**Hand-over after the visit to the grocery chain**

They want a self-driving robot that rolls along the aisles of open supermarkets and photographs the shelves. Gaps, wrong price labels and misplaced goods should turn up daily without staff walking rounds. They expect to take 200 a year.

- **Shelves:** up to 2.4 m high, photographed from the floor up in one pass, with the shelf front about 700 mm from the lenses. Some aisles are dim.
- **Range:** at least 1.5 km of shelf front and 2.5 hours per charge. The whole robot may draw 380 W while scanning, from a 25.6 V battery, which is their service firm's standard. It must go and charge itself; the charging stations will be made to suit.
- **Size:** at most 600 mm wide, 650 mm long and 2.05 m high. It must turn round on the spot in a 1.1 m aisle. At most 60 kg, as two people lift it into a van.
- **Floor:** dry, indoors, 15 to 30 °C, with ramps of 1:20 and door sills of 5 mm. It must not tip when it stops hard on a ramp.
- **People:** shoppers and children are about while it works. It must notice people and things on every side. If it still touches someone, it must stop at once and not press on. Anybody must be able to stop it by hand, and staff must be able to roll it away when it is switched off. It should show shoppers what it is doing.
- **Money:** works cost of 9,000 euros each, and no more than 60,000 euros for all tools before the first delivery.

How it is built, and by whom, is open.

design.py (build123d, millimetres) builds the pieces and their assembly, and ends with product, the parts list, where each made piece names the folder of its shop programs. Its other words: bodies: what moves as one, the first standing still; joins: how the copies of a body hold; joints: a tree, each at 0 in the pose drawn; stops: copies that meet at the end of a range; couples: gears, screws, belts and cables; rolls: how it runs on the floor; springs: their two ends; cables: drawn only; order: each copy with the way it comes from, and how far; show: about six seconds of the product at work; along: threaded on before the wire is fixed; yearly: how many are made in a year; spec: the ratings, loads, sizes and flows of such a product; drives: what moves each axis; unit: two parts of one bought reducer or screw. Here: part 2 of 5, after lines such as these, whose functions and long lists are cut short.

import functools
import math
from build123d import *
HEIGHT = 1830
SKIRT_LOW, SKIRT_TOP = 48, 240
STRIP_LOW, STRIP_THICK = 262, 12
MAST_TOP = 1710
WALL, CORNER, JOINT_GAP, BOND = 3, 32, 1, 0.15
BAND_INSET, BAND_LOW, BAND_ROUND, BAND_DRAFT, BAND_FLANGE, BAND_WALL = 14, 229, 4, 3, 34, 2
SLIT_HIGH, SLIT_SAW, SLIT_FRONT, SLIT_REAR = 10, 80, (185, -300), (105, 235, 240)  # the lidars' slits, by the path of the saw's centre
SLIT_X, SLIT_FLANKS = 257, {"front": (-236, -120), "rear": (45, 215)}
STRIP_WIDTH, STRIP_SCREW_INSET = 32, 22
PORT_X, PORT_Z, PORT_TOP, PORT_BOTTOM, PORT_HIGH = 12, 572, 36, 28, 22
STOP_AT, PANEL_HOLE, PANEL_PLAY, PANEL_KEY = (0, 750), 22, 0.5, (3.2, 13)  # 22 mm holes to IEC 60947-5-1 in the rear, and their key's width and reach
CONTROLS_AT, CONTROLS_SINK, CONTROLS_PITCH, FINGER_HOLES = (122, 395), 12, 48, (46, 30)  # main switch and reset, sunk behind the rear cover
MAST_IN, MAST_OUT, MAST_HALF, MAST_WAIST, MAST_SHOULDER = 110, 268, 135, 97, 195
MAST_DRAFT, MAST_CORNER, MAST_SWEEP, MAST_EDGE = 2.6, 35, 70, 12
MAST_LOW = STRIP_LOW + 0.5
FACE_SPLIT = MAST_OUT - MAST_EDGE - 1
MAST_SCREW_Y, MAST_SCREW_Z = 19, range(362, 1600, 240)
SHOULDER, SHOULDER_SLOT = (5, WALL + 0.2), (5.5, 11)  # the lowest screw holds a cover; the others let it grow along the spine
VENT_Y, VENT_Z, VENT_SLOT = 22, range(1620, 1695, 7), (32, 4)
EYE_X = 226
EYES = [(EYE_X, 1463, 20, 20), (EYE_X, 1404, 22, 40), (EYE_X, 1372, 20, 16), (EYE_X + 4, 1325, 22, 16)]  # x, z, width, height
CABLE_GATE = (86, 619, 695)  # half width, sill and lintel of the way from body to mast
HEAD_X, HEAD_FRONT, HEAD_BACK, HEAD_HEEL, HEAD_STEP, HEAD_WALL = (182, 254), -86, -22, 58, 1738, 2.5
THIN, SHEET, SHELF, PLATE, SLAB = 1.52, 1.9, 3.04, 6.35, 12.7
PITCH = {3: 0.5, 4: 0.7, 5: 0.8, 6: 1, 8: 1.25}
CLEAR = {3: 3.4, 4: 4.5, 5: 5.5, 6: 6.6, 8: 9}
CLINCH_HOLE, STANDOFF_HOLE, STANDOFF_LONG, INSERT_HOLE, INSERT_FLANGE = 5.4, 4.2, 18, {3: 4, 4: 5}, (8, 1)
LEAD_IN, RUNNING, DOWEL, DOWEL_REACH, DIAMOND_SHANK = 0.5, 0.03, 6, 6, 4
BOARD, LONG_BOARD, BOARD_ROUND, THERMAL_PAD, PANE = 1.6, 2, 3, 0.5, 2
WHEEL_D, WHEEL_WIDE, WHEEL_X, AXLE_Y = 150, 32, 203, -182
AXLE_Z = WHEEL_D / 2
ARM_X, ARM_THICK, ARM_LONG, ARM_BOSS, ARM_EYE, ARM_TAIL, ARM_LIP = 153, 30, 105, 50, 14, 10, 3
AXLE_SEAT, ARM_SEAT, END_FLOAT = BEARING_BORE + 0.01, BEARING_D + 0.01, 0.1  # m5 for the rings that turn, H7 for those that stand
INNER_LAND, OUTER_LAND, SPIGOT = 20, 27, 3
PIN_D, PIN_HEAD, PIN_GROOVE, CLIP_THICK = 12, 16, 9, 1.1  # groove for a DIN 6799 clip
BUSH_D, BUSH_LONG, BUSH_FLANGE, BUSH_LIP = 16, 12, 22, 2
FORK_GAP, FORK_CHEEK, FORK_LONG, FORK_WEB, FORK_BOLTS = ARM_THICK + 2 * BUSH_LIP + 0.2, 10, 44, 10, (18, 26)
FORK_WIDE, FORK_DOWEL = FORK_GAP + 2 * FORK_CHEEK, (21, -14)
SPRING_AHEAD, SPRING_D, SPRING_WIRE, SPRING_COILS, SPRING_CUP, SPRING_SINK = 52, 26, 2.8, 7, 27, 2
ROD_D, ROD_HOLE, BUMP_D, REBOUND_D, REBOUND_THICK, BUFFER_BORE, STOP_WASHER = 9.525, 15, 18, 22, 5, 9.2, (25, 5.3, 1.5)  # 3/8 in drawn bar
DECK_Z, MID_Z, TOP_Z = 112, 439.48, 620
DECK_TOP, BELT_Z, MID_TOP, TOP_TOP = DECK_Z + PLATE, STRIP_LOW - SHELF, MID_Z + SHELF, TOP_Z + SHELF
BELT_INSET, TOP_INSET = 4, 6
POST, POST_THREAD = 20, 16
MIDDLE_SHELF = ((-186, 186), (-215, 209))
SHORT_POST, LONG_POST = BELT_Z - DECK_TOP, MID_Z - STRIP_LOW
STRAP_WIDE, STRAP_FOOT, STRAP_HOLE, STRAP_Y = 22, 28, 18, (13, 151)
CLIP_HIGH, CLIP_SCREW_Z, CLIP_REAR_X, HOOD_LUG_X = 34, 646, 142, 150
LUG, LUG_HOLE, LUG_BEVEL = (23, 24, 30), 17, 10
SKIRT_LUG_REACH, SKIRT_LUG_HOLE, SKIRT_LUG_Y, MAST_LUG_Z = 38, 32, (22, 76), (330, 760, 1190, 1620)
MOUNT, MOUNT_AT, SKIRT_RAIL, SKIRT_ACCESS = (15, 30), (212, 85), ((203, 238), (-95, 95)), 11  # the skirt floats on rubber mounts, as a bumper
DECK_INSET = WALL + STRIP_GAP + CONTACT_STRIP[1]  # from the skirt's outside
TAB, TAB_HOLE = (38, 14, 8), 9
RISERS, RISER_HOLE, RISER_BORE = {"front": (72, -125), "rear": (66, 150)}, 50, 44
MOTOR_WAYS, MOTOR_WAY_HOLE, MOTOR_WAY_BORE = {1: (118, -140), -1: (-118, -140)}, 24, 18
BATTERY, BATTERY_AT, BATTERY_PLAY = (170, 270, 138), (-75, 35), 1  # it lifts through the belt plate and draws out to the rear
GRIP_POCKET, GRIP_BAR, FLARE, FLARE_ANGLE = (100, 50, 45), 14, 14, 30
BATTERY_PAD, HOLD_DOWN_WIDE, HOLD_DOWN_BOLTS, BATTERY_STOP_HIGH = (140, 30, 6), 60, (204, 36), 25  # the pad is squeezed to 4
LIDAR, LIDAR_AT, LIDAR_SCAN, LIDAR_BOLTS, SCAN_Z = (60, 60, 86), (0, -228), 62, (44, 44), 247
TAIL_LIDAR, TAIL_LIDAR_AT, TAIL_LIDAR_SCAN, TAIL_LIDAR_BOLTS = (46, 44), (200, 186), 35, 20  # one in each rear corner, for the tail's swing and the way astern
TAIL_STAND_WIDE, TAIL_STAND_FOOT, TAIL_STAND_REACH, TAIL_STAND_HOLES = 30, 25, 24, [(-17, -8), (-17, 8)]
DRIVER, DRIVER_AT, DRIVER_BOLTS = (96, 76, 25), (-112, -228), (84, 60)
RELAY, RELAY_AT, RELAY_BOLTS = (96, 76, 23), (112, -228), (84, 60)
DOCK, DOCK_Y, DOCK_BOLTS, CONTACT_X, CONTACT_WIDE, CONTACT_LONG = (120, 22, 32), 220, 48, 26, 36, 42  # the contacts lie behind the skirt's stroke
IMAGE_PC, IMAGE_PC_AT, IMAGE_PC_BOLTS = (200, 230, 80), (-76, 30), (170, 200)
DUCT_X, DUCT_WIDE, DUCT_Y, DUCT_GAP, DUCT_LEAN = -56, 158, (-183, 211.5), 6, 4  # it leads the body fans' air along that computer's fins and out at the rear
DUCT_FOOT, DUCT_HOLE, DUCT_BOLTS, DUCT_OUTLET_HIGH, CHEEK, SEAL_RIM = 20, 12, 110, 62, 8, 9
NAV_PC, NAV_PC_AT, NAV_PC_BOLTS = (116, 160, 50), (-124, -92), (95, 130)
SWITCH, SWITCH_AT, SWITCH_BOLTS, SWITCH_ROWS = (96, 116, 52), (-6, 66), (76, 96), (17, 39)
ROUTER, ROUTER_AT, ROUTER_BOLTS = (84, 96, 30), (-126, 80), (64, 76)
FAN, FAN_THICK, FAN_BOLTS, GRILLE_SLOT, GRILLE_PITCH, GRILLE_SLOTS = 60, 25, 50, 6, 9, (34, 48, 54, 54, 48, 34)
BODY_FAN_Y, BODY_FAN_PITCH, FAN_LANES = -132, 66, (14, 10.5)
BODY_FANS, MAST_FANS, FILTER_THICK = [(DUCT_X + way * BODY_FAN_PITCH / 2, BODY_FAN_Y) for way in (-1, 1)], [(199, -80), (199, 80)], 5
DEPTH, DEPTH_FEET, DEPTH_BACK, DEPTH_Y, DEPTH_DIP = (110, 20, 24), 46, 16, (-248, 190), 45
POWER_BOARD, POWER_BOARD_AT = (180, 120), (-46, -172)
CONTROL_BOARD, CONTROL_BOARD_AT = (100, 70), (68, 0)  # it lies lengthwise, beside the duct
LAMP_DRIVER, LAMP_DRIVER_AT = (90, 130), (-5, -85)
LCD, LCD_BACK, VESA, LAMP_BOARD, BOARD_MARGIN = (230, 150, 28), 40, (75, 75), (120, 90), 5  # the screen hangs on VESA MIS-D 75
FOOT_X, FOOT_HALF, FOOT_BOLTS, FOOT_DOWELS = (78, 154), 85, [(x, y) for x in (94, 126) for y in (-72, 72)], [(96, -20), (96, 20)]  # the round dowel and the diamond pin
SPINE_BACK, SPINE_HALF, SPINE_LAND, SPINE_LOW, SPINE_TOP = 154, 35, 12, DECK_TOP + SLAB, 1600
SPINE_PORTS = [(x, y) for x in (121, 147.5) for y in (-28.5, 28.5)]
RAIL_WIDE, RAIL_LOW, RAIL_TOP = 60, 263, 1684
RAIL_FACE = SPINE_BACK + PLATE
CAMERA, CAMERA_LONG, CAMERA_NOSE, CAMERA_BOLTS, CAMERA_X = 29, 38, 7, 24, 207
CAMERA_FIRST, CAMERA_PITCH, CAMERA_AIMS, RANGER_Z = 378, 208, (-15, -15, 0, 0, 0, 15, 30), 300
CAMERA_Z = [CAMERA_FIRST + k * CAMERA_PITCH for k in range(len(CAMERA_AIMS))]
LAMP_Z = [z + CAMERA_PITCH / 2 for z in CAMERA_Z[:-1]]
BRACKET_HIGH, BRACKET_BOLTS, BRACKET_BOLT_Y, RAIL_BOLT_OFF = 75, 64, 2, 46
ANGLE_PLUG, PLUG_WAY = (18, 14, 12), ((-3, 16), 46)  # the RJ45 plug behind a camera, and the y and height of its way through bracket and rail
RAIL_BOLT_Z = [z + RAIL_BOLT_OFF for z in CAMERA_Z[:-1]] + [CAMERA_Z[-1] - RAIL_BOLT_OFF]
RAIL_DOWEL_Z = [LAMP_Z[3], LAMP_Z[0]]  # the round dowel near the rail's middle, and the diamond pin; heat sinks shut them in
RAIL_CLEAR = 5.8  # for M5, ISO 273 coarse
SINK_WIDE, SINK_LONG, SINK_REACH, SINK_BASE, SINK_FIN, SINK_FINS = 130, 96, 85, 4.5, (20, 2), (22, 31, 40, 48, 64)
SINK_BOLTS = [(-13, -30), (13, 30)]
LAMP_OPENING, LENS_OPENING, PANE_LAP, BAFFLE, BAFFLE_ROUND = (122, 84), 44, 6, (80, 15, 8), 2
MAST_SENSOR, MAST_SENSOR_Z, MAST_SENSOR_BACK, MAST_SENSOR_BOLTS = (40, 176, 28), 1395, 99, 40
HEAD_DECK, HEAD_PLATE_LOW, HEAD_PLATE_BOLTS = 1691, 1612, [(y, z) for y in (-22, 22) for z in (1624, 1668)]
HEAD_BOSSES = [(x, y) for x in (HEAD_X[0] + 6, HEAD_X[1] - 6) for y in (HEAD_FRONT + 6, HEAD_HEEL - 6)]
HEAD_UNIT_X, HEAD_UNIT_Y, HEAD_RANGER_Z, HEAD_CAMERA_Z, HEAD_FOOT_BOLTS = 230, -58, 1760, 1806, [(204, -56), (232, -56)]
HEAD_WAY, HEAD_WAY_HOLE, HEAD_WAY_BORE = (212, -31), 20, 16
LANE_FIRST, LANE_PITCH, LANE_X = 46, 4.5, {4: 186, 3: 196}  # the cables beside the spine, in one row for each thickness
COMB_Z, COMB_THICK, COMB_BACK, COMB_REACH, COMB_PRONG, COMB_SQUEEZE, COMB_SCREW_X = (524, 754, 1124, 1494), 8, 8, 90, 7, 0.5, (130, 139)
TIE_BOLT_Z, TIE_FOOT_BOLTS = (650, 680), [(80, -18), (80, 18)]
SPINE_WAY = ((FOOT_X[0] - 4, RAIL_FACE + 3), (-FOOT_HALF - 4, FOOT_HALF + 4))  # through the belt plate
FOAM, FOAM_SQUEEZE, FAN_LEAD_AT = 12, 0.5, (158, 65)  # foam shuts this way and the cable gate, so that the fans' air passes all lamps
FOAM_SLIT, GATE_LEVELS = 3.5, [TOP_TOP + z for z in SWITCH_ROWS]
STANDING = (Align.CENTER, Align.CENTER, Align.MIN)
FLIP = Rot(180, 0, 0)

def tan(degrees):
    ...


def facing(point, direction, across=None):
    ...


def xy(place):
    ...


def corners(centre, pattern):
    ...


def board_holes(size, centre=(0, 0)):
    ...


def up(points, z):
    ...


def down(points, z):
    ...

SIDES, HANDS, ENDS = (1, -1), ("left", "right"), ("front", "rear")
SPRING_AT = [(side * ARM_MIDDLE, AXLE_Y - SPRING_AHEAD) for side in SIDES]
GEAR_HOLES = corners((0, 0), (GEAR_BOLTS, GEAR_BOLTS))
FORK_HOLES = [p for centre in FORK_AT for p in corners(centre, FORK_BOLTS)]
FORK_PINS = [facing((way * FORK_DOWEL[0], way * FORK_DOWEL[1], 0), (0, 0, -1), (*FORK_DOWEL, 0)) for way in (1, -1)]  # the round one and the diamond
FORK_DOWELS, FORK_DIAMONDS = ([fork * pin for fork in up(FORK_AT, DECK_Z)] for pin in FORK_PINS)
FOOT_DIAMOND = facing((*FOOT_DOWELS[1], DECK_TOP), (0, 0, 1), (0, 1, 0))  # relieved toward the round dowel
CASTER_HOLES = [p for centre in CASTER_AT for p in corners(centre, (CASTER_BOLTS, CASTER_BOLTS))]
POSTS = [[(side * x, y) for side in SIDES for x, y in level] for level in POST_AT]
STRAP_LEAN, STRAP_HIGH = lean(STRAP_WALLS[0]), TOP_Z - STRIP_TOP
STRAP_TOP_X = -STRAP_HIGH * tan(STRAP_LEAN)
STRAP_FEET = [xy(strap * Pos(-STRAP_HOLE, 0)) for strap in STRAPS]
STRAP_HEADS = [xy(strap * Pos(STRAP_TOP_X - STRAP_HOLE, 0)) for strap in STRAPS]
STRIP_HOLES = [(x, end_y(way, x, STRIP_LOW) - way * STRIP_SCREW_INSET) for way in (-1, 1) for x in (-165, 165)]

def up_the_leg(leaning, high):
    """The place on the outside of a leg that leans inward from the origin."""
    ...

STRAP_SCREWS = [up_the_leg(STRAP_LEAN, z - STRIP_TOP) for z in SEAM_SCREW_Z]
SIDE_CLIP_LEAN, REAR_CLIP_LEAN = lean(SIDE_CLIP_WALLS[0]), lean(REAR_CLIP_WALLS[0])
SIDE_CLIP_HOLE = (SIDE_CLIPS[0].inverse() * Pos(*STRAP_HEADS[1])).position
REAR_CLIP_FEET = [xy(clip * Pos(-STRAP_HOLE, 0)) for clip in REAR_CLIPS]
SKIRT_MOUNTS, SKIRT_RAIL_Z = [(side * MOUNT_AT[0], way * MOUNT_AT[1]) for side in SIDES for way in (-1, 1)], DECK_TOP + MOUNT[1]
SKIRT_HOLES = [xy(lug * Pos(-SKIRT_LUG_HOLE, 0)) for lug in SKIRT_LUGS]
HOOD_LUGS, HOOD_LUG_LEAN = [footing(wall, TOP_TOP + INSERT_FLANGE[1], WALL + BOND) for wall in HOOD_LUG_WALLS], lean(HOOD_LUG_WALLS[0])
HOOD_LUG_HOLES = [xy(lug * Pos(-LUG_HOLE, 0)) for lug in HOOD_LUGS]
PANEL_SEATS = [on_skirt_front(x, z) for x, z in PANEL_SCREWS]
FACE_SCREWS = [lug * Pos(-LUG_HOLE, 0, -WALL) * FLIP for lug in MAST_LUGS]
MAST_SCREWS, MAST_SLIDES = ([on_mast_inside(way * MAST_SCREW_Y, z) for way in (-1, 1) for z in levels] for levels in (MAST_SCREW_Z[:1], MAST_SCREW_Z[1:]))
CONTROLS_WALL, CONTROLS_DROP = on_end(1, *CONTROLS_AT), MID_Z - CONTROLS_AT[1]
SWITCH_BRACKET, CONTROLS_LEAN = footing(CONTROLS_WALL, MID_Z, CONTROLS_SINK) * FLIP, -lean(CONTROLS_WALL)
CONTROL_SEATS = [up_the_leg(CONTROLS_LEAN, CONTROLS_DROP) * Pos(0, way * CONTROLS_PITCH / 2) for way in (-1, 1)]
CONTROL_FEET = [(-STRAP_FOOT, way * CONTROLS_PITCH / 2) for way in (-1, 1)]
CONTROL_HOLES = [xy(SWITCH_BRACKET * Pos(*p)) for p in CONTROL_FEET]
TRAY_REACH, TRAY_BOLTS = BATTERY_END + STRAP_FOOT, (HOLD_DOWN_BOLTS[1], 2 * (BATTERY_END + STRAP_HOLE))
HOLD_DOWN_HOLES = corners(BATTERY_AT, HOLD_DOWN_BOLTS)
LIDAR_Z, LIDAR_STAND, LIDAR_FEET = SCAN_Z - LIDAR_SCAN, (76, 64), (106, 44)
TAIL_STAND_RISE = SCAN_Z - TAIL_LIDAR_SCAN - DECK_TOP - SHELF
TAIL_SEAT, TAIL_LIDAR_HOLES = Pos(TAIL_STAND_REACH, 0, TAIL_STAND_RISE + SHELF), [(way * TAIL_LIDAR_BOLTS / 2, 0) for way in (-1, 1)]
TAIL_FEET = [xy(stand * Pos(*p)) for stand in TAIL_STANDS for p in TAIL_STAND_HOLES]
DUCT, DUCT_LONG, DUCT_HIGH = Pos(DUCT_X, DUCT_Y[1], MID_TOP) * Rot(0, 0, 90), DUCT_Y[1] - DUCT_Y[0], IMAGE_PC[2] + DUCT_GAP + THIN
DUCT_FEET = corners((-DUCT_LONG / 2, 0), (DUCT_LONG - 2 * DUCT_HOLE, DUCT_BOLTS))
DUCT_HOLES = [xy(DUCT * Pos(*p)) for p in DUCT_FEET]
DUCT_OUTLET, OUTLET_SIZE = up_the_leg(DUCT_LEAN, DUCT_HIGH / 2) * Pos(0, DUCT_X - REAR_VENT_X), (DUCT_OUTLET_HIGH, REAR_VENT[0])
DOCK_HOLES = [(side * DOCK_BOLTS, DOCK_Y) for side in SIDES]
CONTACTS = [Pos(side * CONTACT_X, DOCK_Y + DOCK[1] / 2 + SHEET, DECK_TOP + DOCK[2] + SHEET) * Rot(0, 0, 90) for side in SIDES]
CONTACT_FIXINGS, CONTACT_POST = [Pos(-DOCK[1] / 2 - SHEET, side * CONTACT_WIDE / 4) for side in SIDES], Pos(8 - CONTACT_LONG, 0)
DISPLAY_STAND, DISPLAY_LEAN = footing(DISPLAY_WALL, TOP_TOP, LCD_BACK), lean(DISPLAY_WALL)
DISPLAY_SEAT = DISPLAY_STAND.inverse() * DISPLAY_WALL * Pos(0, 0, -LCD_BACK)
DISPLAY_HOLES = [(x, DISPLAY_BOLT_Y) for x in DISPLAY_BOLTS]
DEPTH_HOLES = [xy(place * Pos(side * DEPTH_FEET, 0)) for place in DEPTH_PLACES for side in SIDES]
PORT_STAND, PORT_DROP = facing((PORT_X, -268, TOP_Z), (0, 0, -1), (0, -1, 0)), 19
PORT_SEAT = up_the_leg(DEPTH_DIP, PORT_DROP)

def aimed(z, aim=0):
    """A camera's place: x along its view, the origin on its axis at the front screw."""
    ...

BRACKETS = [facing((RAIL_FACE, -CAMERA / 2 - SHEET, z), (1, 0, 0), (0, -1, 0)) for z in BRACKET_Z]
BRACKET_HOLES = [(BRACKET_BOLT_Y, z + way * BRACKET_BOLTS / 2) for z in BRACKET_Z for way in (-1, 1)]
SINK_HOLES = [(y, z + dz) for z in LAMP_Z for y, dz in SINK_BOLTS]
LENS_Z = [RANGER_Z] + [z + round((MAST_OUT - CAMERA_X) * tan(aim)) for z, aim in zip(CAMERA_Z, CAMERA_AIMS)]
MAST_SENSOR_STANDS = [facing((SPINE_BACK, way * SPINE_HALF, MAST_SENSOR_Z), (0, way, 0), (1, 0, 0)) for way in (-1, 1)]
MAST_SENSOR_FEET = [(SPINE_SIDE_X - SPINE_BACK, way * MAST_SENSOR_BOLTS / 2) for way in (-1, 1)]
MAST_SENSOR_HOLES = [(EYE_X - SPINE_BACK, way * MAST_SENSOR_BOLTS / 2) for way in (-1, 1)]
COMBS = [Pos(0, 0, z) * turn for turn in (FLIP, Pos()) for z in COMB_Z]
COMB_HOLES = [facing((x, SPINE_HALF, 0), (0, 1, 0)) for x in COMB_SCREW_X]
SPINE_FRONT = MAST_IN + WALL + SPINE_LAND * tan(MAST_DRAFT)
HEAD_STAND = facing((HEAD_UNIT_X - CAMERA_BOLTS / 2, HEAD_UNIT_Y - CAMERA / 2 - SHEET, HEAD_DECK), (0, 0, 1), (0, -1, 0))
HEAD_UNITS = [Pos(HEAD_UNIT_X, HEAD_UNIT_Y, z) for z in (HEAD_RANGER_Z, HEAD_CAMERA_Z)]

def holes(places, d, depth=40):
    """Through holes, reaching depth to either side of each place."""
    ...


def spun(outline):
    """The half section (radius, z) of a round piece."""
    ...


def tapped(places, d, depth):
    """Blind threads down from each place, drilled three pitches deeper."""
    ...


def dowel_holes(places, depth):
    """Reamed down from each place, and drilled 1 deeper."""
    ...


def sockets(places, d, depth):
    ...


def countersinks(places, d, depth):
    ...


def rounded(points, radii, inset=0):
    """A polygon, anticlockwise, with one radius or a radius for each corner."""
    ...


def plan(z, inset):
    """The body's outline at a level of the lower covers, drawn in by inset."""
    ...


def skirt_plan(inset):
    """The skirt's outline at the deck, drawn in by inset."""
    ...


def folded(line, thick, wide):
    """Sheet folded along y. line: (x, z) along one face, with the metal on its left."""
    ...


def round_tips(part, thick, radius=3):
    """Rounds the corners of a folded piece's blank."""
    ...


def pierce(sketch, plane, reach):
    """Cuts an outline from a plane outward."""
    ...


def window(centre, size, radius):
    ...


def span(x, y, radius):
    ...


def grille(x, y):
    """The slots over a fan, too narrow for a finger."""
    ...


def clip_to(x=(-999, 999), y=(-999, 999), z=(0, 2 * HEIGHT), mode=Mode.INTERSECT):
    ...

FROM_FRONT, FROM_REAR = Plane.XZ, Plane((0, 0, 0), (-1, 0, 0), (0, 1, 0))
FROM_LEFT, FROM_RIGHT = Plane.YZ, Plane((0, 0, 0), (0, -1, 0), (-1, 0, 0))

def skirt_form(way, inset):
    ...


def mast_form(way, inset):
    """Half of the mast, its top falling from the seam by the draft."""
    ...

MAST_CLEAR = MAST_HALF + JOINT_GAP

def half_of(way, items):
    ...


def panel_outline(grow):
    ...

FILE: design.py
def make_skirt_panel():
    with BuildPart() as panel:
        add(skirt_form(-1, 0))
        add(skirt_form(-1, WALL), mode=Mode.SUBTRACT)
        clip_to(z=(SKIRT_LOW, SKIRT_TOP))
        extrude(FROM_FRONT.offset(200) * panel_outline(0), 120, dir=(0, -1, 0), mode=Mode.INTERSECT)
        holes(PANEL_SEATS, CLEAR[4], 10)
    return panel.part


@functools.cache
def band_form(inset):
    low = BAND_LOW - 15
    with BuildPart(mode=Mode.PRIVATE) as form:
        loft([Pos(0, 0, z) * plan(STRIP_LOW, BAND_INSET + inset - (BELT_Z - z) * tan(BAND_DRAFT)) for z in (low, BELT_Z - inset)], ruled=True)
        fillet(form.faces().sort_by(Axis.Z)[-1].edges(), BAND_ROUND - inset)
    return form.part


def band_cuts():
    with BuildSketch(mode=Mode.PRIVATE) as middle:
        add(plan(STRIP_LOW, BAND_FLANGE))
        for centre in MAST_FANS:
            add(window(centre, (FAN + 1, FAN + 10), 8))
    return {"middle": (Plane.XY.offset(BELT_Z - BAND_WALL - 1), middle.sketch)}


SLITS = {"front": [(side * SLIT_FRONT[0], SLIT_FRONT[1]) for side in SIDES],
         **{f"{hand} flank, {end}": [(side * SLIT_X, y) for y in run] for side, hand in zip(SIDES, HANDS) for end, run in SLIT_FLANKS.items()},
         **{f"rear, {hand}": [(side * x, SLIT_REAR[2]) for x in SLIT_REAR[:2]] for side, hand in zip(SIDES, HANDS)}}


def make_dark_band():
    with BuildPart() as band:
        add(band_form(0))
        add(band_form(BAND_WALL), mode=Mode.SUBTRACT)
        clip_to(z=(BAND_LOW, HEIGHT))
        for plane, outline in band_cuts().values():
            pierce(outline, plane, 40)
        for ends in SLITS.values():
            x, y = ((min(v) - SLIT_SAW / 2, max(v) + SLIT_SAW / 2) for v in zip(*ends))
            pierce(span(x, y, SLIT_SAW / 2), Plane.XY.offset(SCAN_Z - SLIT_HIGH / 2), SLIT_HIGH)
        holes(up(STRAP_FEET + STRIP_HOLES, BELT_Z), CLEAR[4], 4)
    return band.part


def strip_ring(way, outer, inner):
    """Half a ring round the body, from the seam on the right to the mast."""
    with BuildSketch(mode=Mode.PRIVATE) as ring:
        add(plan(STRIP_LOW, outer))
        add(plan(STRIP_LOW, inner), mode=Mode.SUBTRACT)
        add(span((-400, 400), sorted((way * 0.25, -way * 400)), 1), mode=Mode.SUBTRACT)
        add(span((0, 400), (-MAST_CLEAR, MAST_CLEAR), 1), mode=Mode.SUBTRACT)
    return ring.sketch


def light_strip(way):
    with BuildPart() as strip:
        extrude(strip_ring(way, 0, STRIP_WIDTH), STRIP_THICK, dir=(0, 0, 1))
        holes(up(half_of(way, STRAP_FEET) + half_of(way, STRIP_HOLES), 0), CLEAR[5])
    return strip.part


def make_front_light_strip():
    return light_strip(-1)


def make_rear_light_strip():
    return light_strip(1)


def mast_cuts(way):
    half, sill, lintel = CABLE_GATE
    end = FROM_FRONT if way < 0 else FROM_REAR
    cuts = {f"eye {k + 1}": (end.offset(MAST_HALF - WALL - 2), window((-way * x, z), (w, h), min(w, h) / 2)) for k, (x, z, w, h) in enumerate(EYES)}
    cuts.update({f"vent {k + 1}": (FROM_RIGHT.offset(-MAST_IN - 7), window((-way * VENT_Y, z), VENT_SLOT, VENT_SLOT[1] / 2)) for k, z in enumerate(VENT_Z)})
    cuts.update({f"slot {k + 1}": (FROM_RIGHT.offset(-MAST_IN - 7), window((-way * MAST_SCREW_Y, z), SHOULDER_SLOT, SHOULDER_SLOT[0] / 2)) for k, z in enumerate(MAST_SCREW_Z[1:])})
    cuts["cable gate"] = (FROM_RIGHT.offset(-MAST_IN - 22), span(sorted((way * 12, -way * half)), (sill, lintel), 6))
    reach = HEAD_FRONT - JOINT_GAP if way < 0 else HEAD_HEEL + JOINT_GAP
    cuts["head notch"] = (FROM_LEFT.offset(HEAD_X[0] - JOINT_GAP), span(sorted((reach, -way * 15)), (MAST_TOP - 20, MAST_TOP + 15), 8.5))
    return cuts


def mast_cover(way):
    with BuildPart() as cover:
        add(mast_form(way, 0))
        add(mast_form(way, WALL), mode=Mode.SUBTRACT)
        clip_to((0, FACE_SPLIT - JOINT_GAP / 4), (way * JOINT_GAP / 2, way * 999), (MAST_LOW, HEIGHT))
        for plane, outline in mast_cuts(way).values():
            pierce(outline, plane, 80)
        holes(half_of(way, MAST_SCREWS), CLEAR[4], 10)
    return cover.part


def make_front_mast_cover():
    return mast_cover(-1)


def make_rear_mast_cover():
    return mast_cover(1)


@functools.cache
def face_form(inset):
    """The mast's outer side, front and rear, without the ledge, for the cover that faces the shelf."""
    with BuildPart(mode=Mode.PRIVATE) as form:
        add(mast_form(1, inset))
        clip_to((FACE_SPLIT - 15, 999), (0, 999))
        mirror(about=Plane.XZ)
    return form.part


def face_cuts():
    plane = FROM_LEFT.offset(MAST_OUT - WALL - 1)
    return {**{f"lamp {k + 1}": (plane, window((0, z), LAMP_OPENING, 10)) for k, z in enumerate(LAMP_Z)},
            **{f"lens {k + 1}": (plane, window((0, z), (LENS_OPENING, LENS_OPENING), LENS_OPENING / 2)) for k, z in enumerate(LENS_Z)}}


def make_mast_face():  # the side toward the shelf
    with BuildPart() as cover:
        add(face_form(0))
        add(face_form(WALL), mode=Mode.SUBTRACT)
        clip_to(x=(FACE_SPLIT + JOINT_GAP / 4, 999), z=(MAST_LOW, HEIGHT))
        for plane, outline in face_cuts().values():
            pierce(outline, plane, 10)
        holes(FACE_SCREWS, CLEAR[4], 5)
    return cover.part


def pane(size, radius, thick=PANE):
    with BuildPart() as sheet:
        extrude(window((0, 0), size, radius), thick)
    return sheet.part


def make_lamp_window():
    return pane([size + 2 * PANE_LAP for size in LAMP_OPENING], 10)


def make_lens_window():
    return pane([LENS_OPENING + 2 * PANE_LAP] * 2, LENS_OPENING / 2 + PANE_LAP)


def make_eye_window():
    return pane((36, MAST_SENSOR[1]), 4)


def make_port_window():
    return pane((PORT_TOP + 2 * PANE_LAP, PORT_HIGH + 2 * PANE_LAP), 4)


def make_baffle():
    return pane(BAFFLE[:2], BAFFLE_ROUND, BAFFLE[2])


def cleft(x, mouth, y, wide, radius):
    """The corners (x, y, radius) of a notch that runs in from the right, for an outline that climbs."""
    return [(mouth, y - wide / 2, 0), (x, y - wide / 2, radius), (x, y + wide / 2, radius), (mouth, y + wide / 2, 0)]


def foot_baffle_outline():
    """It straddles the spine, and has a notch for each fan's lead."""
    x, y = (high + FOAM_SQUEEZE for _, high in SPINE_WAY)
    leads = [p for way in (-1, 1) for p in cleft(FAN_LEAD_AT[0] - 2, x, way * FAN_LEAD_AT[1], FOAM_SLIT, 1.5)]
    return [(MAST_IN, -y, 8), (x, -y, 8), *leads, (x, y, 8), (MAST_IN, y, 8), *cleft(SPINE_BACK, MAST_IN, 0, 2 * SPINE_HALF, 2)[::-1]]


def gate_baffle_outline():
    """The cables lie in its two slits."""
    reach, low, high = CABLE_GATE[0] + FOAM_SQUEEZE, CABLE_GATE[1] - FOAM_SQUEEZE, CABLE_GATE[2] + FOAM_SQUEEZE
    slits = [p for z in GATE_LEVELS for p in cleft(LANE_FIRST - 3, reach, z, FOAM_SLIT, 1.5)]
    return [(SPINE_HALF, low, 1), (reach, low, 6), *slits, (reach, high, 6), (SPINE_HALF, high, 1)]


def foam(outline, thick=FOAM):
    with BuildPart() as baffle:
        extrude(rounded([p[:2] for p in outline], [p[2] for p in outline]), thick)
    return baffle.part


def make_foot_baffle():
    return foam(foot_baffle_outline())


def make_gate_baffle():
    return foam(gate_baffle_outline())


def duct_cheek_outline():
    """It fills an end of the duct's section and straddles the computer; the fans' leads lie in its slit."""
    front, rear, top, low = DUCT_Y[0] + THIN, DUCT_Y[1] - THIN, DUCT_HIGH - THIN, -FOAM_SQUEEZE
    feet, (near, far) = (DUCT_Y[0] + DUCT_FOOT, DUCT_Y[1] - DUCT_FOOT), (IMAGE_PC_AT[1] + way * (IMAGE_PC[1] / 2 - FOAM_SQUEEZE) for way in (-1, 1))
    slit = cleft(BODY_FAN_Y + FAN / 2 + min(FAN_LANES) - 3, near, FAN_THICK / 2, FOAM_SLIT, 1.5)
    return [(front, THIN, 2), (feet[0], THIN, 0), (feet[0], low, 0), (near, low, 1), *slit, *[(y, IMAGE_PC[2] + low, 1) for y in (near, far)], (far, low, 1),
            (feet[1], low, 0), (feet[1], THIN, 0), (rear, THIN, 2), (rear - top * tan(DUCT_LEAN), top, 2), (front, top, 2)]


def make_duct_cheek():
    return foam(duct_cheek_outline(), CHEEK)


SEAL_SIZE, OUTLET_ROUND = [size + 2 * SEAL_RIM for size in OUTLET_SIZE], 3


def make_duct_seal():  # the rear cover presses on it, round its vent
    with BuildPart() as seal:
        extrude(window((0, 0), SEAL_SIZE, OUTLET_ROUND), FOAM)
        pierce(window((0, 0), OUTLET_SIZE, OUTLET_ROUND), Plane.XY, FOAM)
    return seal.part


def head_section(inset):
    low = HEAD_DECK - 2 * inset
    points = [(HEAD_FRONT, low), (HEAD_HEEL, low), (HEAD_HEEL, HEAD_STEP), (HEAD_BACK + 4, HEAD_STEP + 4), (HEAD_BACK, HEIGHT), (HEAD_FRONT, HEIGHT)]
    return rounded(points, (0, 0, 12, 22, 10, 6), inset)


def make_sensor_head():
    middle, half = sum(HEAD_X) / 2, (HEAD_X[1] - HEAD_X[0]) / 2
    with BuildPart() as head:
        extrude(Plane.YZ.offset(middle) * head_section(0), half, both=True)
        fillet([e for side in head.faces().filter_by(Axis.X) for e in side.edges() if e.center().Z > HEAD_DECK + 1], 3)
        extrude(Plane.YZ.offset(middle) * head_section(HEAD_WALL), half - HEAD_WALL, both=True, mode=Mode.SUBTRACT)
        with Locations(*up(HEAD_BOSSES, HEAD_DECK)):
            Box(9, 9, 12, align=STANDING)
        sockets(down(HEAD_BOSSES, HEAD_DECK), INSERT_HOLE[3], 7)
        # The ranger and the three views of the head camera
        holes([facing((HEAD_X[1], HEAD_UNIT_Y, HEAD_RANGER_Z), (1, 0, 0))], 26, 5)
        lens_x = HEAD_UNIT_X - CAMERA_BOLTS / 2
        holes([facing((HEAD_X[1], HEAD_UNIT_Y, HEAD_CAMERA_Z), (1, 0, 0)), Pos(lens_x, HEAD_UNIT_Y, HEIGHT), facing((lens_x + 8, HEAD_BACK, HEAD_CAMERA_Z), (0, 1, 0))], 14, 6)
    return head.part


def lug_outline(degrees=0, reach=LUG[0]):
    high = LUG[2]
    return [(-reach, 0), (-LUG_BEVEL, 0), *[(-z * tan(degrees), z) for z in (LUG_BEVEL, high)], (-reach, high)]


def bonded_lug(degrees, reach=LUG[0], hole=LUG_HOLE):
    with BuildPart() as lug:
        extrude(Plane.XZ * rounded(lug_outline(degrees, reach), 0), LUG[1] / 2, both=True)
        holes([Pos(-hole, 0)], INSERT_HOLE[4])
    return lug.part


def make_cover_lug():  # bonded inside a cover, on a jig that bears the holes of the mating piece
    return bonded_lug(0)


def make_skirt_lug():  # it reaches in over the contact strip to the skirt rail
    return bonded_lug(0, SKIRT_LUG_REACH, SKIRT_LUG_HOLE)


def make_hood_lug():  # bonded behind the hood's front and screwed to the top shelf from below
    return bonded_lug(HOOD_LUG_LEAN)


def make_panel_tab():  # bonded behind the edge of the skirt's opening
    with BuildPart() as tab:
        extrude(span((-TAB_HOLE, TAB[0] - TAB_HOLE), (-TAB[1] / 2, TAB[1] / 2), 2), TAB[2], dir=(0, 0, -1))
        holes([Pos()], INSERT_HOLE[4])
    return tab.part


# ======== Frame: laser-cut plates on T-slot posts

def make_deck():
    with BuildPart() as deck:
        with BuildSketch():
            add(skirt_plan(DECK_INSET))
            for side in SIDES:
                add(span(sorted((side * (ARM_X + ARM_THICK + 2), side * 300)), (-400, AXLE_Y + WHEEL_D / 2), 10), mode=Mode.SUBTRACT)
            for way in (-1, 1):
                add(window((BATTERY_AT[0], BATTERY_AT[1] + way * 62), (110, 90), 15), mode=Mode.SUBTRACT)
            add(window((100, 140), (90, 70), 15), mode=Mode.SUBTRACT)  # air inlet
        extrude(amount=PLATE)
        for d, points in DECK_THREADS.items():
            holes(up(points, 0), d)
        for d, points in DECK_DOWELS.items():
            holes(up(points, 0), d)
        holes(up(SKIRT_HOLES, 0), SKIRT_ACCESS)
        holes(up(DOCK_HOLES + SPRING_AT, 0), CLEAR[5])
        holes(up(POSTS[0], 0), CLEAR[6])
        holes(up(FOOT_BOLTS, 0), CLEAR[8])
        holes(up(MOTOR_WAYS.values(), 0), MOTOR_WAY_HOLE)
    return deck.part


DECK_THREADS = {4: corners(LIDAR_AT, LIDAR_FEET) + corners(DRIVER_AT, DRIVER_BOLTS) + corners(RELAY_AT, RELAY_BOLTS) + SKIRT_MOUNTS + TAIL_FEET, 5: corners(BATTERY_AT, TRAY_BOLTS), 6: CASTER_HOLES + FORK_HOLES}
DECK_DOWELS = {DOWEL: FOOT_DOWELS[:1] + [xy(at) for at in FORK_DOWELS], DIAMOND_SHANK: [xy(at) for at in (FOOT_DIAMOND, *FORK_DIAMONDS)]}
TOP_UNIT_HOLES = corners(NAV_PC_AT, NAV_PC_BOLTS) + corners(SWITCH_AT, SWITCH_BOLTS) + corners(ROUTER_AT, ROUTER_BOLTS)


def make_skirt_rail():
    with BuildPart() as rail:
        extrude(span(*SKIRT_RAIL, 4), SHELF)
        holes(up([p for p in SKIRT_MOUNTS if p[0] > 0], 0), CLEAR[4])
        holes(up([p for p in SKIRT_HOLES if p[0] > 0], 0), CLEAR[5])  # wide, for where the lugs come to lie
    return rail.part


def fan_holes(centres):
    return [p for centre in centres for p in corners(centre, (FAN_BOLTS, FAN_BOLTS))]


def mast_notch():
    return span((MAST_IN - 4, 400), (-MAST_HALF - 3, MAST_HALF + 3), 12)


def make_belt_plate():
    with BuildPart() as plate:
        with BuildSketch():
            add(plan(STRIP_LOW, BELT_INSET))
            add(span((200, MAST_OUT - 1), (1 - MAST_HALF, MAST_HALF - 1), MAST_EDGE))
            add(window(BATTERY_AT, (BATTERY[0] + 10, BATTERY[1] + 14), 8), mode=Mode.SUBTRACT)
            add(span(*SPINE_WAY, 8), mode=Mode.SUBTRACT)
            for centre in MAST_FANS:  # finger guards under the mast's fans
                add(grille(*centre), mode=Mode.SUBTRACT)
        extrude(amount=SHELF)
        holes([Pos(*LIDAR_AT)], LIDAR[0] + 2)
        holes(up(RISERS.values(), 0), RISER_HOLE)
        holes(up(POSTS[0] + POSTS[1], 0), CLEAR[6])
        holes(up(STRAP_FEET + STRIP_HOLES, 0), CLEAR[4])
        holes(up(fan_holes(MAST_FANS) + HOLD_DOWN_HOLES, 0), CLINCH_HOLE)
        holes(up(board_holes(POWER_BOARD, POWER_BOARD_AT), 0), STANDOFF_HOLE)
    return plate.part


def make_middle_shelf():
    with BuildPart() as shelf:
        with BuildSketch():
            add(span(*MIDDLE_SHELF, 15))
            add(mast_notch(), mode=Mode.SUBTRACT)
            add(window(IMAGE_PC_AT, (IMAGE_PC_BOLTS[0] - 40, IMAGE_PC_BOLTS[1] - 40), 15), mode=Mode.SUBTRACT)
        extrude(amount=SHELF)
        holes(up(BODY_FANS, 0), FAN - 4)
        holes(up(fan_holes(BODY_FANS), 0), CLINCH_HOLE)
        holes(up(RISERS.values(), 0), RISER_HOLE)
        holes(up(POSTS[1] + POSTS[2], 0), CLEAR[6])
        holes(up(corners(IMAGE_PC_AT, IMAGE_PC_BOLTS) + CONTROL_HOLES + DUCT_HOLES, 0), CLEAR[4])
        holes(up(board_holes(CONTROL_BOARD[::-1], CONTROL_BOARD_AT), 0), STANDOFF_HOLE)
    return shelf.part


def make_top_shelf():
    with BuildPart() as shelf:
        with BuildSketch():
            add(plan(TOP_Z, TOP_INSET))
            add(mast_notch(), mode=Mode.SUBTRACT)
            for centre, size in ((NAV_PC_AT, (64, 100)), (LAMP_DRIVER_AT, (56, 96)), ((-120, 10), (120, 26)), ((-50, 152), (110, 30))):  # air ways
                add(window(centre, size, 10), mode=Mode.SUBTRACT)
        extrude(amount=SHELF)
        holes(up(RISERS.values(), 0), RISER_HOLE)
        holes(up(POSTS[2], 0), CLEAR[6])
        holes(up(TOP_UNIT_HOLES + STRAP_HEADS + DISPLAY_HOLES + REAR_CLIP_FEET, 0), CLEAR[4])
        holes(up(HOOD_LUG_HOLES, 0), CLEAR[5])  # wide, for where the lugs come to lie
        holes(up(TIE_FOOT_BOLTS, 0), CLINCH_HOLE)
        holes(up(DEPTH_HOLES, 0), CLEAR[3])
        holes(up(board_holes(LAMP_DRIVER, LAMP_DRIVER_AT), 0), STANDOFF_HOLE)
    return shelf.part


def post_section():
    """20 x 20 T-slot profile, slot 6, with the core hole of an M6 thread."""
    with BuildSketch(mode=Mode.PRIVATE) as section:
        RectangleRounded(POST, POST, 1.5)
        with PolarLocations(0, 4):
            add(rounded([(4.5, -3.2), (6.8, -5.5), (8.2, -5.5), (8.2, -3), (11, -3), (11, 3), (8.2, 3), (8.2, 5.5), (6.8, 5.5), (4.5, 3.2)], 0.5), mode=Mode.SUBTRACT)
        Circle((6 - PITCH[6]) / 2, mode=Mode.SUBTRACT)
    return section.sketch


def post(length):
    with BuildPart() as bar:
        extrude(post_section(), length)
        sockets([FLIP, Pos(0, 0, length)], 6, POST_THREAD)
    return bar.part


def make_short_post():
    return post(SHORT_POST)


def make_long_post():
    return post(LONG_POST)


# ======== Folded brackets

def leaning(foot, high, degrees):
    return [(-foot, 0), (0, 0), (-high * tan(degrees), high)]


def top_hat(half, high, reach):
    return [(-reach, 0), (-half, 0), (-half, high), (half, high), (half, 0), (reach, 0)]


TRAY_HALF, TRAY_HIGH, TRAY_FLANGE = BATTERY[0] / 2 + BATTERY_PLAY + THIN, 40, BATTERY[1] - 10
FLARE_OUT = FLARE * tan(FLARE_ANGLE)
SENSOR_RISE = MAST_SENSOR_BACK - SPINE_HALF - SHEET
HEAD_PLATE_X = SPINE_BACK - SHELF

FOLDS = {  # the line of each section, and its thickness
    "cover strap": (leaning(STRAP_FOOT, STRAP_HIGH, STRAP_LEAN) + [(STRAP_TOP_X - STRAP_FOOT, STRAP_HIGH)], SHELF),
    "side clip": (leaning(STRAP_FOOT, CLIP_HIGH, SIDE_CLIP_LEAN), SHEET),
    "rear clip": (leaning(STRAP_FOOT, CLIP_HIGH, REAR_CLIP_LEAN), SHEET),
    "battery tray": ([(-TRAY_HALF - FLARE_OUT, TRAY_HIGH + FLARE), (-TRAY_HALF, TRAY_HIGH), (-TRAY_HALF, 0), (TRAY_HALF, 0), (TRAY_HALF, TRAY_HIGH), (TRAY_HALF + FLARE_OUT, TRAY_HIGH + FLARE)], THIN),
    "battery stop": (leaning(STRAP_FOOT, BATTERY_STOP_HIGH, 0) + [(-FLARE_OUT, BATTERY_STOP_HIGH + FLARE)], THIN),
    "lidar stand": (top_hat(LIDAR_STAND[0] / 2, LIDAR_Z - DECK_TOP - SHEET, LIDAR_FEET[0] / 2 + 9), SHEET),
    "tail stand": (leaning(TAIL_STAND_FOOT, TAIL_STAND_RISE, 0) + [(TAIL_STAND_REACH + TAIL_LIDAR_BOLTS / 2 + 8, TAIL_STAND_RISE)], SHELF),
    "air duct": (leaning(DUCT_FOOT, DUCT_HIGH, DUCT_LEAN) + [(-DUCT_LONG, DUCT_HIGH), (-DUCT_LONG, 0), (DUCT_FOOT - DUCT_LONG, 0)], THIN),
    "display stand": (leaning(36, 195, DISPLAY_LEAN), SHELF),
    "switch bracket": (leaning(STRAP_FOOT + 10, CONTROLS_DROP + 26, CONTROLS_LEAN), SHEET),
    "port stand": (leaning(68, PORT_DROP + 8, DEPTH_DIP), SHEET),
    "camera bracket": (leaning(32, CAMERA_X - RAIL_FACE + CAMERA_NOSE, 0), SHEET),
    "sensor bracket": (leaning(32, SENSOR_RISE, 0) + [(EYE_X - SPINE_BACK + 12, SENSOR_RISE)], SHEET),
    "head plate": ([(HEAD_X[1] - HEAD_PLATE_X, 0), (0, 0), (0, HEAD_PLATE_LOW - HEAD_DECK)], SHELF),
    "head stand": (leaning(28, HEAD_CAMERA_Z - HEAD_DECK + 10, 0), SHEET),
    "mast tie": (leaning(48, TIE_BOLT_Z[1] - TOP_TOP + 10, 0), SHELF),
    "dock contact": ([(0, -DOCK[2] + 2), (0, 0), (-CONTACT_LONG, 0)], SHEET)}
STRAP_NUTS = [Pos(-STRAP_HOLE, 0, SHELF), Pos(STRAP_TOP_X - STRAP_HOLE, 0, STRAP_HIGH - SHELF) * FLIP, *[hole * Pos(0, 0, -SHELF) * FLIP for hole in STRAP_SCREWS]]


def make_cover_strap():
    with BuildPart() as strap:
        add(folded(*FOLDS["cover strap"], STRAP_WIDE))
        round_tips(strap.part, SHELF)
        holes(STRAP_NUTS, CLINCH_HOLE, 4)
    return strap.part


def clip_nut(degrees):
    return up_the_leg(degrees, CLIP_SCREW_Z - TOP_TOP) * Pos(0, 0, -SHEET) * FLIP


def make_side_clip():
    with BuildPart() as clip:
        add(folded(*FOLDS["side clip"], STRAP_WIDE))
        round_tips(clip.part, SHEET)
        holes([clip_nut(SIDE_CLIP_LEAN)], CLINCH_HOLE, 4)
        holes([Pos(round(SIDE_CLIP_HOLE.X, 1), 0)], CLEAR[5], 4)
    return clip.part


def make_rear_clip():
    with BuildPart() as clip:
        add(folded(*FOLDS["rear clip"], STRAP_WIDE))
        round_tips(clip.part, SHEET)
        holes([clip_nut(REAR_CLIP_LEAN), Pos(-STRAP_HOLE, 0)], CLINCH_HOLE, 4)
    return clip.part


def make_battery_tray():
    with BuildPart() as tray:
        add(folded(*FOLDS["battery tray"], 2 * TRAY_REACH))
        with BuildSketch(Plane.XY.offset(-1)):
            Rectangle(3 * TRAY_HALF, TRAY_FLANGE)
            RectangleRounded(HOLD_DOWN_WIDE, 2 * TRAY_REACH - 0.2, 4)
        extrude(amount=2 * TRAY_HIGH, mode=Mode.INTERSECT)
        holes(up(corners((0, 0), TRAY_BOLTS), 0), CLEAR[5], 4)
    return tray.part


def make_battery_stop():
    with BuildPart() as stop:
        add(folded(*FOLDS["battery stop"], HOLD_DOWN_WIDE))
        round_tips(stop.part, THIN)
        holes([Pos(-STRAP_HOLE, side * TRAY_BOLTS[0] / 2) for side in SIDES], CLEAR[5], 4)
    return stop.part


def make_battery_strap():
    with BuildPart() as strap:
        extrude(window((0, 0), (HOLD_DOWN_BOLTS[0] + 20, HOLD_DOWN_WIDE), 6), SHELF)
        holes(up(corners((0, 0), HOLD_DOWN_BOLTS), 0), CLEAR[4])
    return strap.part


def make_battery_pad():
    return pane(BATTERY_PAD[:2], 5, BATTERY_PAD[2])


def make_lidar_stand():
    with BuildPart() as stand:
        add(folded(*FOLDS["lidar stand"], LIDAR_STAND[1]))
        round_tips(stand.part, SHEET)
        holes(up(corners((0, 0), LIDAR_FEET), 0), CLEAR[4], 4)
        holes(up(corners((0, 0), LIDAR_BOLTS), LIDAR_Z - DECK_TOP), CLEAR[3], 4)
    return stand.part


def make_tail_stand():
    with BuildPart() as stand:
        add(folded(*FOLDS["tail stand"], TAIL_STAND_WIDE))
        round_tips(stand.part, SHELF)
        holes(up(TAIL_STAND_HOLES, 0), CLEAR[4], 4)
        holes([TAIL_SEAT * Pos(*p) for p in TAIL_LIDAR_HOLES], CLEAR[3], 4)
    return stand.part


def make_air_duct():
    """It spans the body fans and the image computer; foam cheeks shut its sides."""
    with BuildPart() as duct:
        add(folded(*FOLDS["air duct"], DUCT_WIDE))
        round_tips(duct.part, THIN)
        holes(up(DUCT_FEET, 0), CLINCH_HOLE, 4)
        pierce(window((0, 0), OUTLET_SIZE, OUTLET_ROUND), Plane(DUCT_OUTLET).offset(-4), 8)
    return duct.part


DISPLAY_SCREWS = [DISPLAY_SEAT * Pos(*p) for p in corners((0, 0), VESA)]


def make_display_stand():
    with BuildPart() as stand:
        add(folded(*FOLDS["display stand"], VESA[0] + 35))
        round_tips(stand.part, SHELF)
        holes(DISPLAY_SCREWS, CLEAR[4], 4)
        holes([Pos(*xy(DISPLAY_STAND.inverse() * Pos(*p))) for p in DISPLAY_HOLES], CLINCH_HOLE, 4)
    return stand.part


def make_port_stand():
    with BuildPart() as stand:
        add(folded(*FOLDS["port stand"], 2 * DEPTH_BACK + 28))
        round_tips(stand.part, SHEET)
        holes([PORT_SEAT * Pos(0, side * DEPTH_BACK) for side in SIDES], CLEAR[3], 4)
        holes([Pos(*xy(PORT_STAND.inverse() * Pos(*p))) for p in DISPLAY_HOLES], CLEAR[4], 4)
        pierce(window((-2 * PORT_DROP, 0), (18, 2 * DEPTH_BACK + 12), 4), Plane.XY, SHEET)  # for the driver
    return stand.part


def make_switch_bracket():
    with BuildPart() as bracket:
        add(folded(*FOLDS["switch bracket"], 2 * CONTROLS_PITCH))
        round_tips(bracket.part, SHEET)
        holes(up(CONTROL_FEET, 0), CLINCH_HOLE, 4)
        holes(CONTROL_SEATS, PANEL_HOLE + PANEL_PLAY, 4)
        pierce(span((0, PANEL_KEY[1]), (-PANEL_KEY[0] / 2, PANEL_KEY[0] / 2), 0.3), Plane(CONTROL_SEATS[0]).offset(-4), 8)
    return bracket.part


def side_screws(place):
    """The two screws through a bracket into the side of a camera."""
    return [place * facing((x, -CAMERA / 2 - SHEET, 0), (0, -1, 0)) for x in (0, -CAMERA_BOLTS)]


def plug_way(z, beyond=0):
    (start, end), high = PLUG_WAY
    return span((start, end + beyond), (z - high / 2, z + high / 2), 3)


def make_camera_bracket():  # one bracket with a hole for each aim
    with BuildPart() as bracket:
        add(folded(*FOLDS["camera bracket"], BRACKET_HIGH))
        round_tips(bracket.part, SHEET)
        own = BRACKETS[0].inverse()
        holes([own * facing((RAIL_FACE, y, z), (1, 0, 0)) for y, z in BRACKET_HOLES[:2]], CLEAR[4], 4)
        holes([own * side_screws(aimed(RANGER_Z))[0], *[own * side_screws(aimed(RANGER_Z, aim))[1] for aim in set(CAMERA_AIMS)]], CLEAR[3], 4)
        pierce(plug_way(RANGER_Z, 10), Plane(own * Plane.YZ.offset(RAIL_FACE).location), SHEET)
    return bracket.part


def make_sensor_bracket():
    with BuildPart() as bracket:
        add(folded(*FOLDS["sensor bracket"], MAST_SENSOR_BOLTS + 20))
        round_tips(bracket.part, SHEET)
        holes(up(MAST_SENSOR_FEET, 0) + up(MAST_SENSOR_HOLES, SENSOR_RISE), CLEAR[4], 4)
    return bracket.part


def make_head_plate():
    own = Pos(-HEAD_PLATE_X, 0, -HEAD_DECK)
    with BuildPart() as plate:
        add(folded(*FOLDS["head plate"], 200))
        with BuildSketch(Plane(own).offset(HEAD_DECK + 1)):
            add(span((HEAD_PLATE_X - 5, HEAD_X[0] + 10), (-RAIL_WIDE / 2, RAIL_WIDE / 2), 1))
            add(span((HEAD_X[0], HEAD_X[1] - 0.2), (HEAD_FRONT, HEAD_HEEL), 3))
        extrude(amount=-100, mode=Mode.INTERSECT)
        holes([own * facing((SPINE_BACK, y, z), (1, 0, 0)) for y, z in HEAD_PLATE_BOLTS], CLEAR[4], 5)
        holes([own * at for at in up(HEAD_BOSSES, HEAD_DECK)], CLEAR[3], 5)
        holes([own * at for at in up(HEAD_FOOT_BOLTS, HEAD_DECK)], CLINCH_HOLE, 5)
        holes([own * Pos(*HEAD_WAY, HEAD_DECK)], HEAD_WAY_HOLE, 5)
    return plate.part


def make_head_stand():
    own = HEAD_STAND.inverse()
    with BuildPart() as stand:
        add(folded(*FOLDS["head stand"], 44))
        round_tips(stand.part, SHEET)
        holes([own * at for at in up(HEAD_FOOT_BOLTS, HEAD_DECK)], CLEAR[4], 4)
        holes([own * at for unit in HEAD_UNITS for at in side_screws(unit)], CLEAR[3], 4)
    return stand.part


def make_mast_tie():
    with BuildPart() as tie:
        add(folded(*FOLDS["mast tie"], 80))
        with BuildSketch(Plane.XY.offset(-1)):
            add(span((-30, 5), (-SPINE_LAND, SPINE_LAND), 1))
            add(span((-47, -18), (-28, 28), 4))
        extrude(amount=100, mode=Mode.INTERSECT)
        holes([facing((0, 0, z - TOP_TOP), (1, 0, 0)) for z in TIE_BOLT_Z], CLEAR[5], 5)
        holes([Pos(x - SPINE_FRONT, y) for x, y in TIE_FOOT_BOLTS], CLEAR[4], 5)
    return tie.part


def make_dock_contact():
    """Two screws hold it; its lead is bolted to its free end, metal on metal."""
    with BuildPart() as contact:
        add(folded(*FOLDS["dock contact"], CONTACT_WIDE))
        round_tips(contact.part, SHEET)
        holes(CONTACT_FIXINGS, CLEAR[4], 4)
        holes([CONTACT_POST], CLINCH_HOLE, 4)
    return contact.part


DOCK_TOP_HOLES, DOCK_THREAD, DOCK_EDGE = [xy(Pos(0, -DOCK_Y) * contact * at) for contact in CONTACTS for at in CONTACT_FIXINGS], 16, 2
DOCK_FEET = [(x, y - DOCK_Y) for x, y in DOCK_HOLES]


def dock_outline():
    return window((0, 0), DOCK[:2], 4)


def make_dock_block():
    with BuildPart() as block:
        extrude(dock_outline(), DOCK[2])
        chamfer(block.faces().sort_by(Axis.Z)[-1].edges(), DOCK_EDGE)
        tapped(up(DOCK_TOP_HOLES, DOCK[2]), 4, DOCK_THREAD)
        tapped(down(DOCK_FEET, 0), 5, DOCK_THREAD)
    return block.part


# ======== Mast structure

SPINE_THREAD, SPINE_WALL, SINK_FOOT, SINK_WEB, SINK_ACCESS = 22, 6, (40, 4), 3, 9
COUNTERSINK = (13.5, 3.45)  # for ISO 10642 M6


def make_mast_foot():
    with BuildPart() as foot:
        extrude(span(FOOT_X, (-FOOT_HALF, FOOT_HALF), 8), SLAB)
        holes(up(FOOT_BOLTS, 0), 8)
        holes(up(FOOT_DOWELS, 0), DOWEL)
        holes(up(SPINE_PORTS, 0), CLEAR[6])
        countersinks(down(SPINE_PORTS, 0), *COUNTERSINK)
    return foot.part


def spine_section():
    """Its inner face follows the draft of the covers; the walls are thick where threads go in."""
    edge = MAST_IN + WALL + SPINE_HALF * tan(MAST_DRAFT)
    outside = [(SPINE_FRONT, -SPINE_LAND), (edge, -SPINE_HALF), (SPINE_BACK, -SPINE_HALF)]
    inside = [(119, -23.5), (126, -23.5), (126, -30), (142.5, -30), (142.5, -23.5), (151.5, -23.5), (151.5, -8), (148, -8)]
    both = lambda half: half + [(x, -y) for x, y in half[::-1]]
    with BuildSketch(mode=Mode.PRIVATE) as section:
        add(rounded(both(outside), (0, 2, 2, 2, 2, 0)))
        add(rounded(both(inside), 1), mode=Mode.SUBTRACT)
        with Locations(*SPINE_PORTS):
            Circle((6 - PITCH[6]) / 2, mode=Mode.SUBTRACT)
    return section.sketch


def spine_threads():
    return {4: [at * Pos(0, 0, -WALL) for at in MAST_SCREWS + MAST_SLIDES] + [stand * Pos(*p) for stand in MAST_SENSOR_STANDS for p in MAST_SENSOR_FEET] + [comb * at for comb in COMBS for at in COMB_HOLES],
            5: [facing((SPINE_BACK, 0, z), (1, 0, 0)) for z in RAIL_BOLT_Z] + [facing((SPINE_FRONT, 0, z), (-1, 0, 0)) for z in TIE_BOLT_Z]}


SPINE_DOWELS = {d: [facing((SPINE_BACK, 0, z), (1, 0, 0), (0, 0, 1))] for d, z in zip((DOWEL, DIAMOND_SHANK), RAIL_DOWEL_Z)}


def make_spine():
    with BuildPart() as spine:
        extrude(Pos(0, 0, SPINE_LOW) * spine_section(), SPINE_TOP - SPINE_LOW, dir=(0, 0, 1))
        sockets(down(SPINE_PORTS, SPINE_LOW), 6, SPINE_THREAD)
        for d, places in [*spine_threads().items(), *SPINE_DOWELS.items()]:
            holes(places, d, 9)
    return spine.part


RAIL_THREADS = [(y, z - RAIL_LOW) for y, z in BRACKET_HOLES + SINK_HOLES + HEAD_PLATE_BOLTS]
RAIL_DOWELS, RAIL_BOLTS = ([(0, z - RAIL_LOW) for z in levels] for levels in (RAIL_DOWEL_Z, RAIL_BOLT_Z))


def make_camera_rail():
    with BuildPart() as rail:
        extrude(span((-RAIL_WIDE / 2, RAIL_WIDE / 2), (0, RAIL_TOP - RAIL_LOW), 4), PLATE)
        for z in CAMERA_Z:
            pierce(plug_way(z - RAIL_LOW), Plane.XY, PLATE)
        holes(up(RAIL_THREADS, 0), 4)
        holes(up(RAIL_DOWELS, 0), DOWEL)
        holes(up(RAIL_BOLTS, 0), RAIL_CLEAR)
    return rail.part


def make_cable_comb():
    """Its slots are narrower than the cables, and carry their weight."""
    start, end = min(LANE_X.values()) - COMB_PRONG, max(LANE_X.values()) + COMB_PRONG
    points = [(COMB_SCREW_X[0] - 6, SPINE_HALF), (end, SPINE_HALF), (end, COMB_REACH), (start, COMB_REACH), (start, SPINE_HALF + COMB_BACK), (COMB_SCREW_X[0] - 6, SPINE_HALF + COMB_BACK)]
    with BuildPart() as comb:
        with BuildSketch():
            add(rounded(points, (1, 4, 1, 1, 6, 1)))
            for d, x in LANE_X.items():
                with Locations((x, COMB_REACH)):
                    SlotOverall(2 * (COMB_REACH - LANE_FIRST + 3), d - COMB_SQUEEZE, rotation=90, mode=Mode.SUBTRACT)
                    RegularPolygon(d / 2 + 1, 4, mode=Mode.SUBTRACT)
        extrude(amount=COMB_THICK / 2, both=True)
        holes(COMB_HOLES, CLEAR[4], COMB_BACK + 1)
    return comb.part


def sink_section():
    """A finned base for the lamp board, on a web and a foot that reach back to the rail."""
    with BuildSketch(mode=Mode.PRIVATE) as section:
        with Locations((0, -SINK_BASE / 2)):
            Rectangle(SINK_WIDE, SINK_BASE)
        with Locations((0, -SINK_REACH / 2)):
            Rectangle(SINK_WEB, SINK_REACH)
        with Locations((0, SINK_FOOT[1] / 2 - SINK_REACH)):
            Rectangle(*SINK_FOOT)
        with Locations(*[(side * x, -SINK_BASE - SINK_FIN[0] / 2) for side in SIDES for x in SINK_FINS]):
            Rectangle(*SINK_FIN[::-1])
        fillet(section.vertices(), 0.8)
    return section.sketch


def make_heat_sink():
    with BuildPart() as sink:
        extrude(Plane.XZ * sink_section(), SINK_LONG / 2, both=True)
        holes(up(board_holes(LAMP_BOARD), 0), 3, SINK_BASE + 1)
        holes(up(SINK_BOLTS, 0), SINK_ACCESS, SINK_BASE + 1)
        holes(up(SINK_BOLTS, -SINK_REACH), CLEAR[4], SINK_FOOT[1] + 1)
    return sink.part


# ======== Running gear

ARM_WINDOW, ARM_NECK = ((-62, 0), (50, 16)), 8.5


def arm_outline(side):
    """Seen from outside, about the axle: eye, beam, bearing boss and the tail that carries the spring."""
    half, end = ARM_BOSS / 2, SPRING_AHEAD + SPRING_D / 2 + 5
    nose = -ARM_LONG - ARM_EYE
    points = [(nose, -ARM_EYE), (-ARM_LONG + 15, -ARM_EYE), (-half - 5, -half), (end, -half), (end, ARM_TAIL - half), (half, ARM_TAIL - half), (half, half), (-half - 5, half), (-ARM_LONG + 15, ARM_EYE), (nose, ARM_EYE)]
    radii = [ARM_EYE - 0.5, 60, 30, 3, 3, ARM_NECK, 6, 30, 60, ARM_EYE - 0.5]
    return rounded([(-side * x, y) for x, y in points][::-side], radii[::-side])


def arm_window(side):
    return window((-side * ARM_WINDOW[0][0], 0), ARM_WINDOW[1], ARM_WINDOW[1][1] / 2)


def spring_seat(side):
    return facing((-side * SPRING_AHEAD, ARM_TAIL - ARM_BOSS / 2, ARM_THICK / 2), (0, 1, 0))


GEAR_THREAD = 12


def swing_arm(side):
    with BuildPart() as arm:
        extrude(arm_outline(side), ARM_THICK, dir=(0, 0, 1))
        pierce(arm_window(side), Plane.XY, ARM_THICK)
        eye = Pos(side * ARM_LONG, 0)
        holes([Pos()], OUTER_LAND)
        sockets([FLIP], ARM_SEAT, ARM_THICK - ARM_LIP)
        holes([eye], BUSH_D)
        countersinks([FLIP], ARM_SEAT + 2 * LEAD_IN, LEAD_IN)
        countersinks([eye * FLIP, eye * Pos(0, 0, ARM_THICK)], BUSH_D + 2 * LEAD_IN, LEAD_IN)
        tapped(down(GEAR_HOLES, 0), 4, GEAR_THREAD)
        holes([spring_seat(side)], ROD_HOLE, ARM_TAIL + 1)
        sockets([spring_seat(side)], SPRING_CUP, SPRING_SINK)
    return arm.part


def make_left_arm():
    return swing_arm(1)


def make_right_arm():
    return swing_arm(-1)


FORK_TOP = DECK_Z - AXLE_Z
FORK_PIN_HOLES, FORK_PIN_DEEP = up([xy(pin) for pin in FORK_PINS], FORK_TOP), DOWEL_REACH + 1


def fork_outline():
    return window((0, 0), (FORK_WIDE, FORK_LONG), 4)


def make_pivot_fork():
    with BuildPart() as fork:
        extrude(Pos(0, 0, -ARM_EYE) * fork_outline(), FORK_TOP + ARM_EYE)
        clip_to((-FORK_GAP / 2, FORK_GAP / 2), z=(-ARM_EYE, FORK_TOP - FORK_WEB), mode=Mode.SUBTRACT)
        holes([Rot(0, 90, 0)], PIN_D)
        countersinks([facing((side * FORK_WIDE / 2, 0, 0), (side, 0, 0)) for side in SIDES], PIN_D + 2 * LEAD_IN, LEAD_IN)
        holes(up(corners((0, 0), FORK_BOLTS), FORK_TOP), CLEAR[6], FORK_WEB + 1)
        dowel_holes(FORK_PIN_HOLES, FORK_PIN_DEEP)
    return fork.part


def turned(outline):
    with BuildPart() as piece:
        revolve(spun(outline), Axis.Z)
    return piece.part


EDGE_BREAK = 0.3
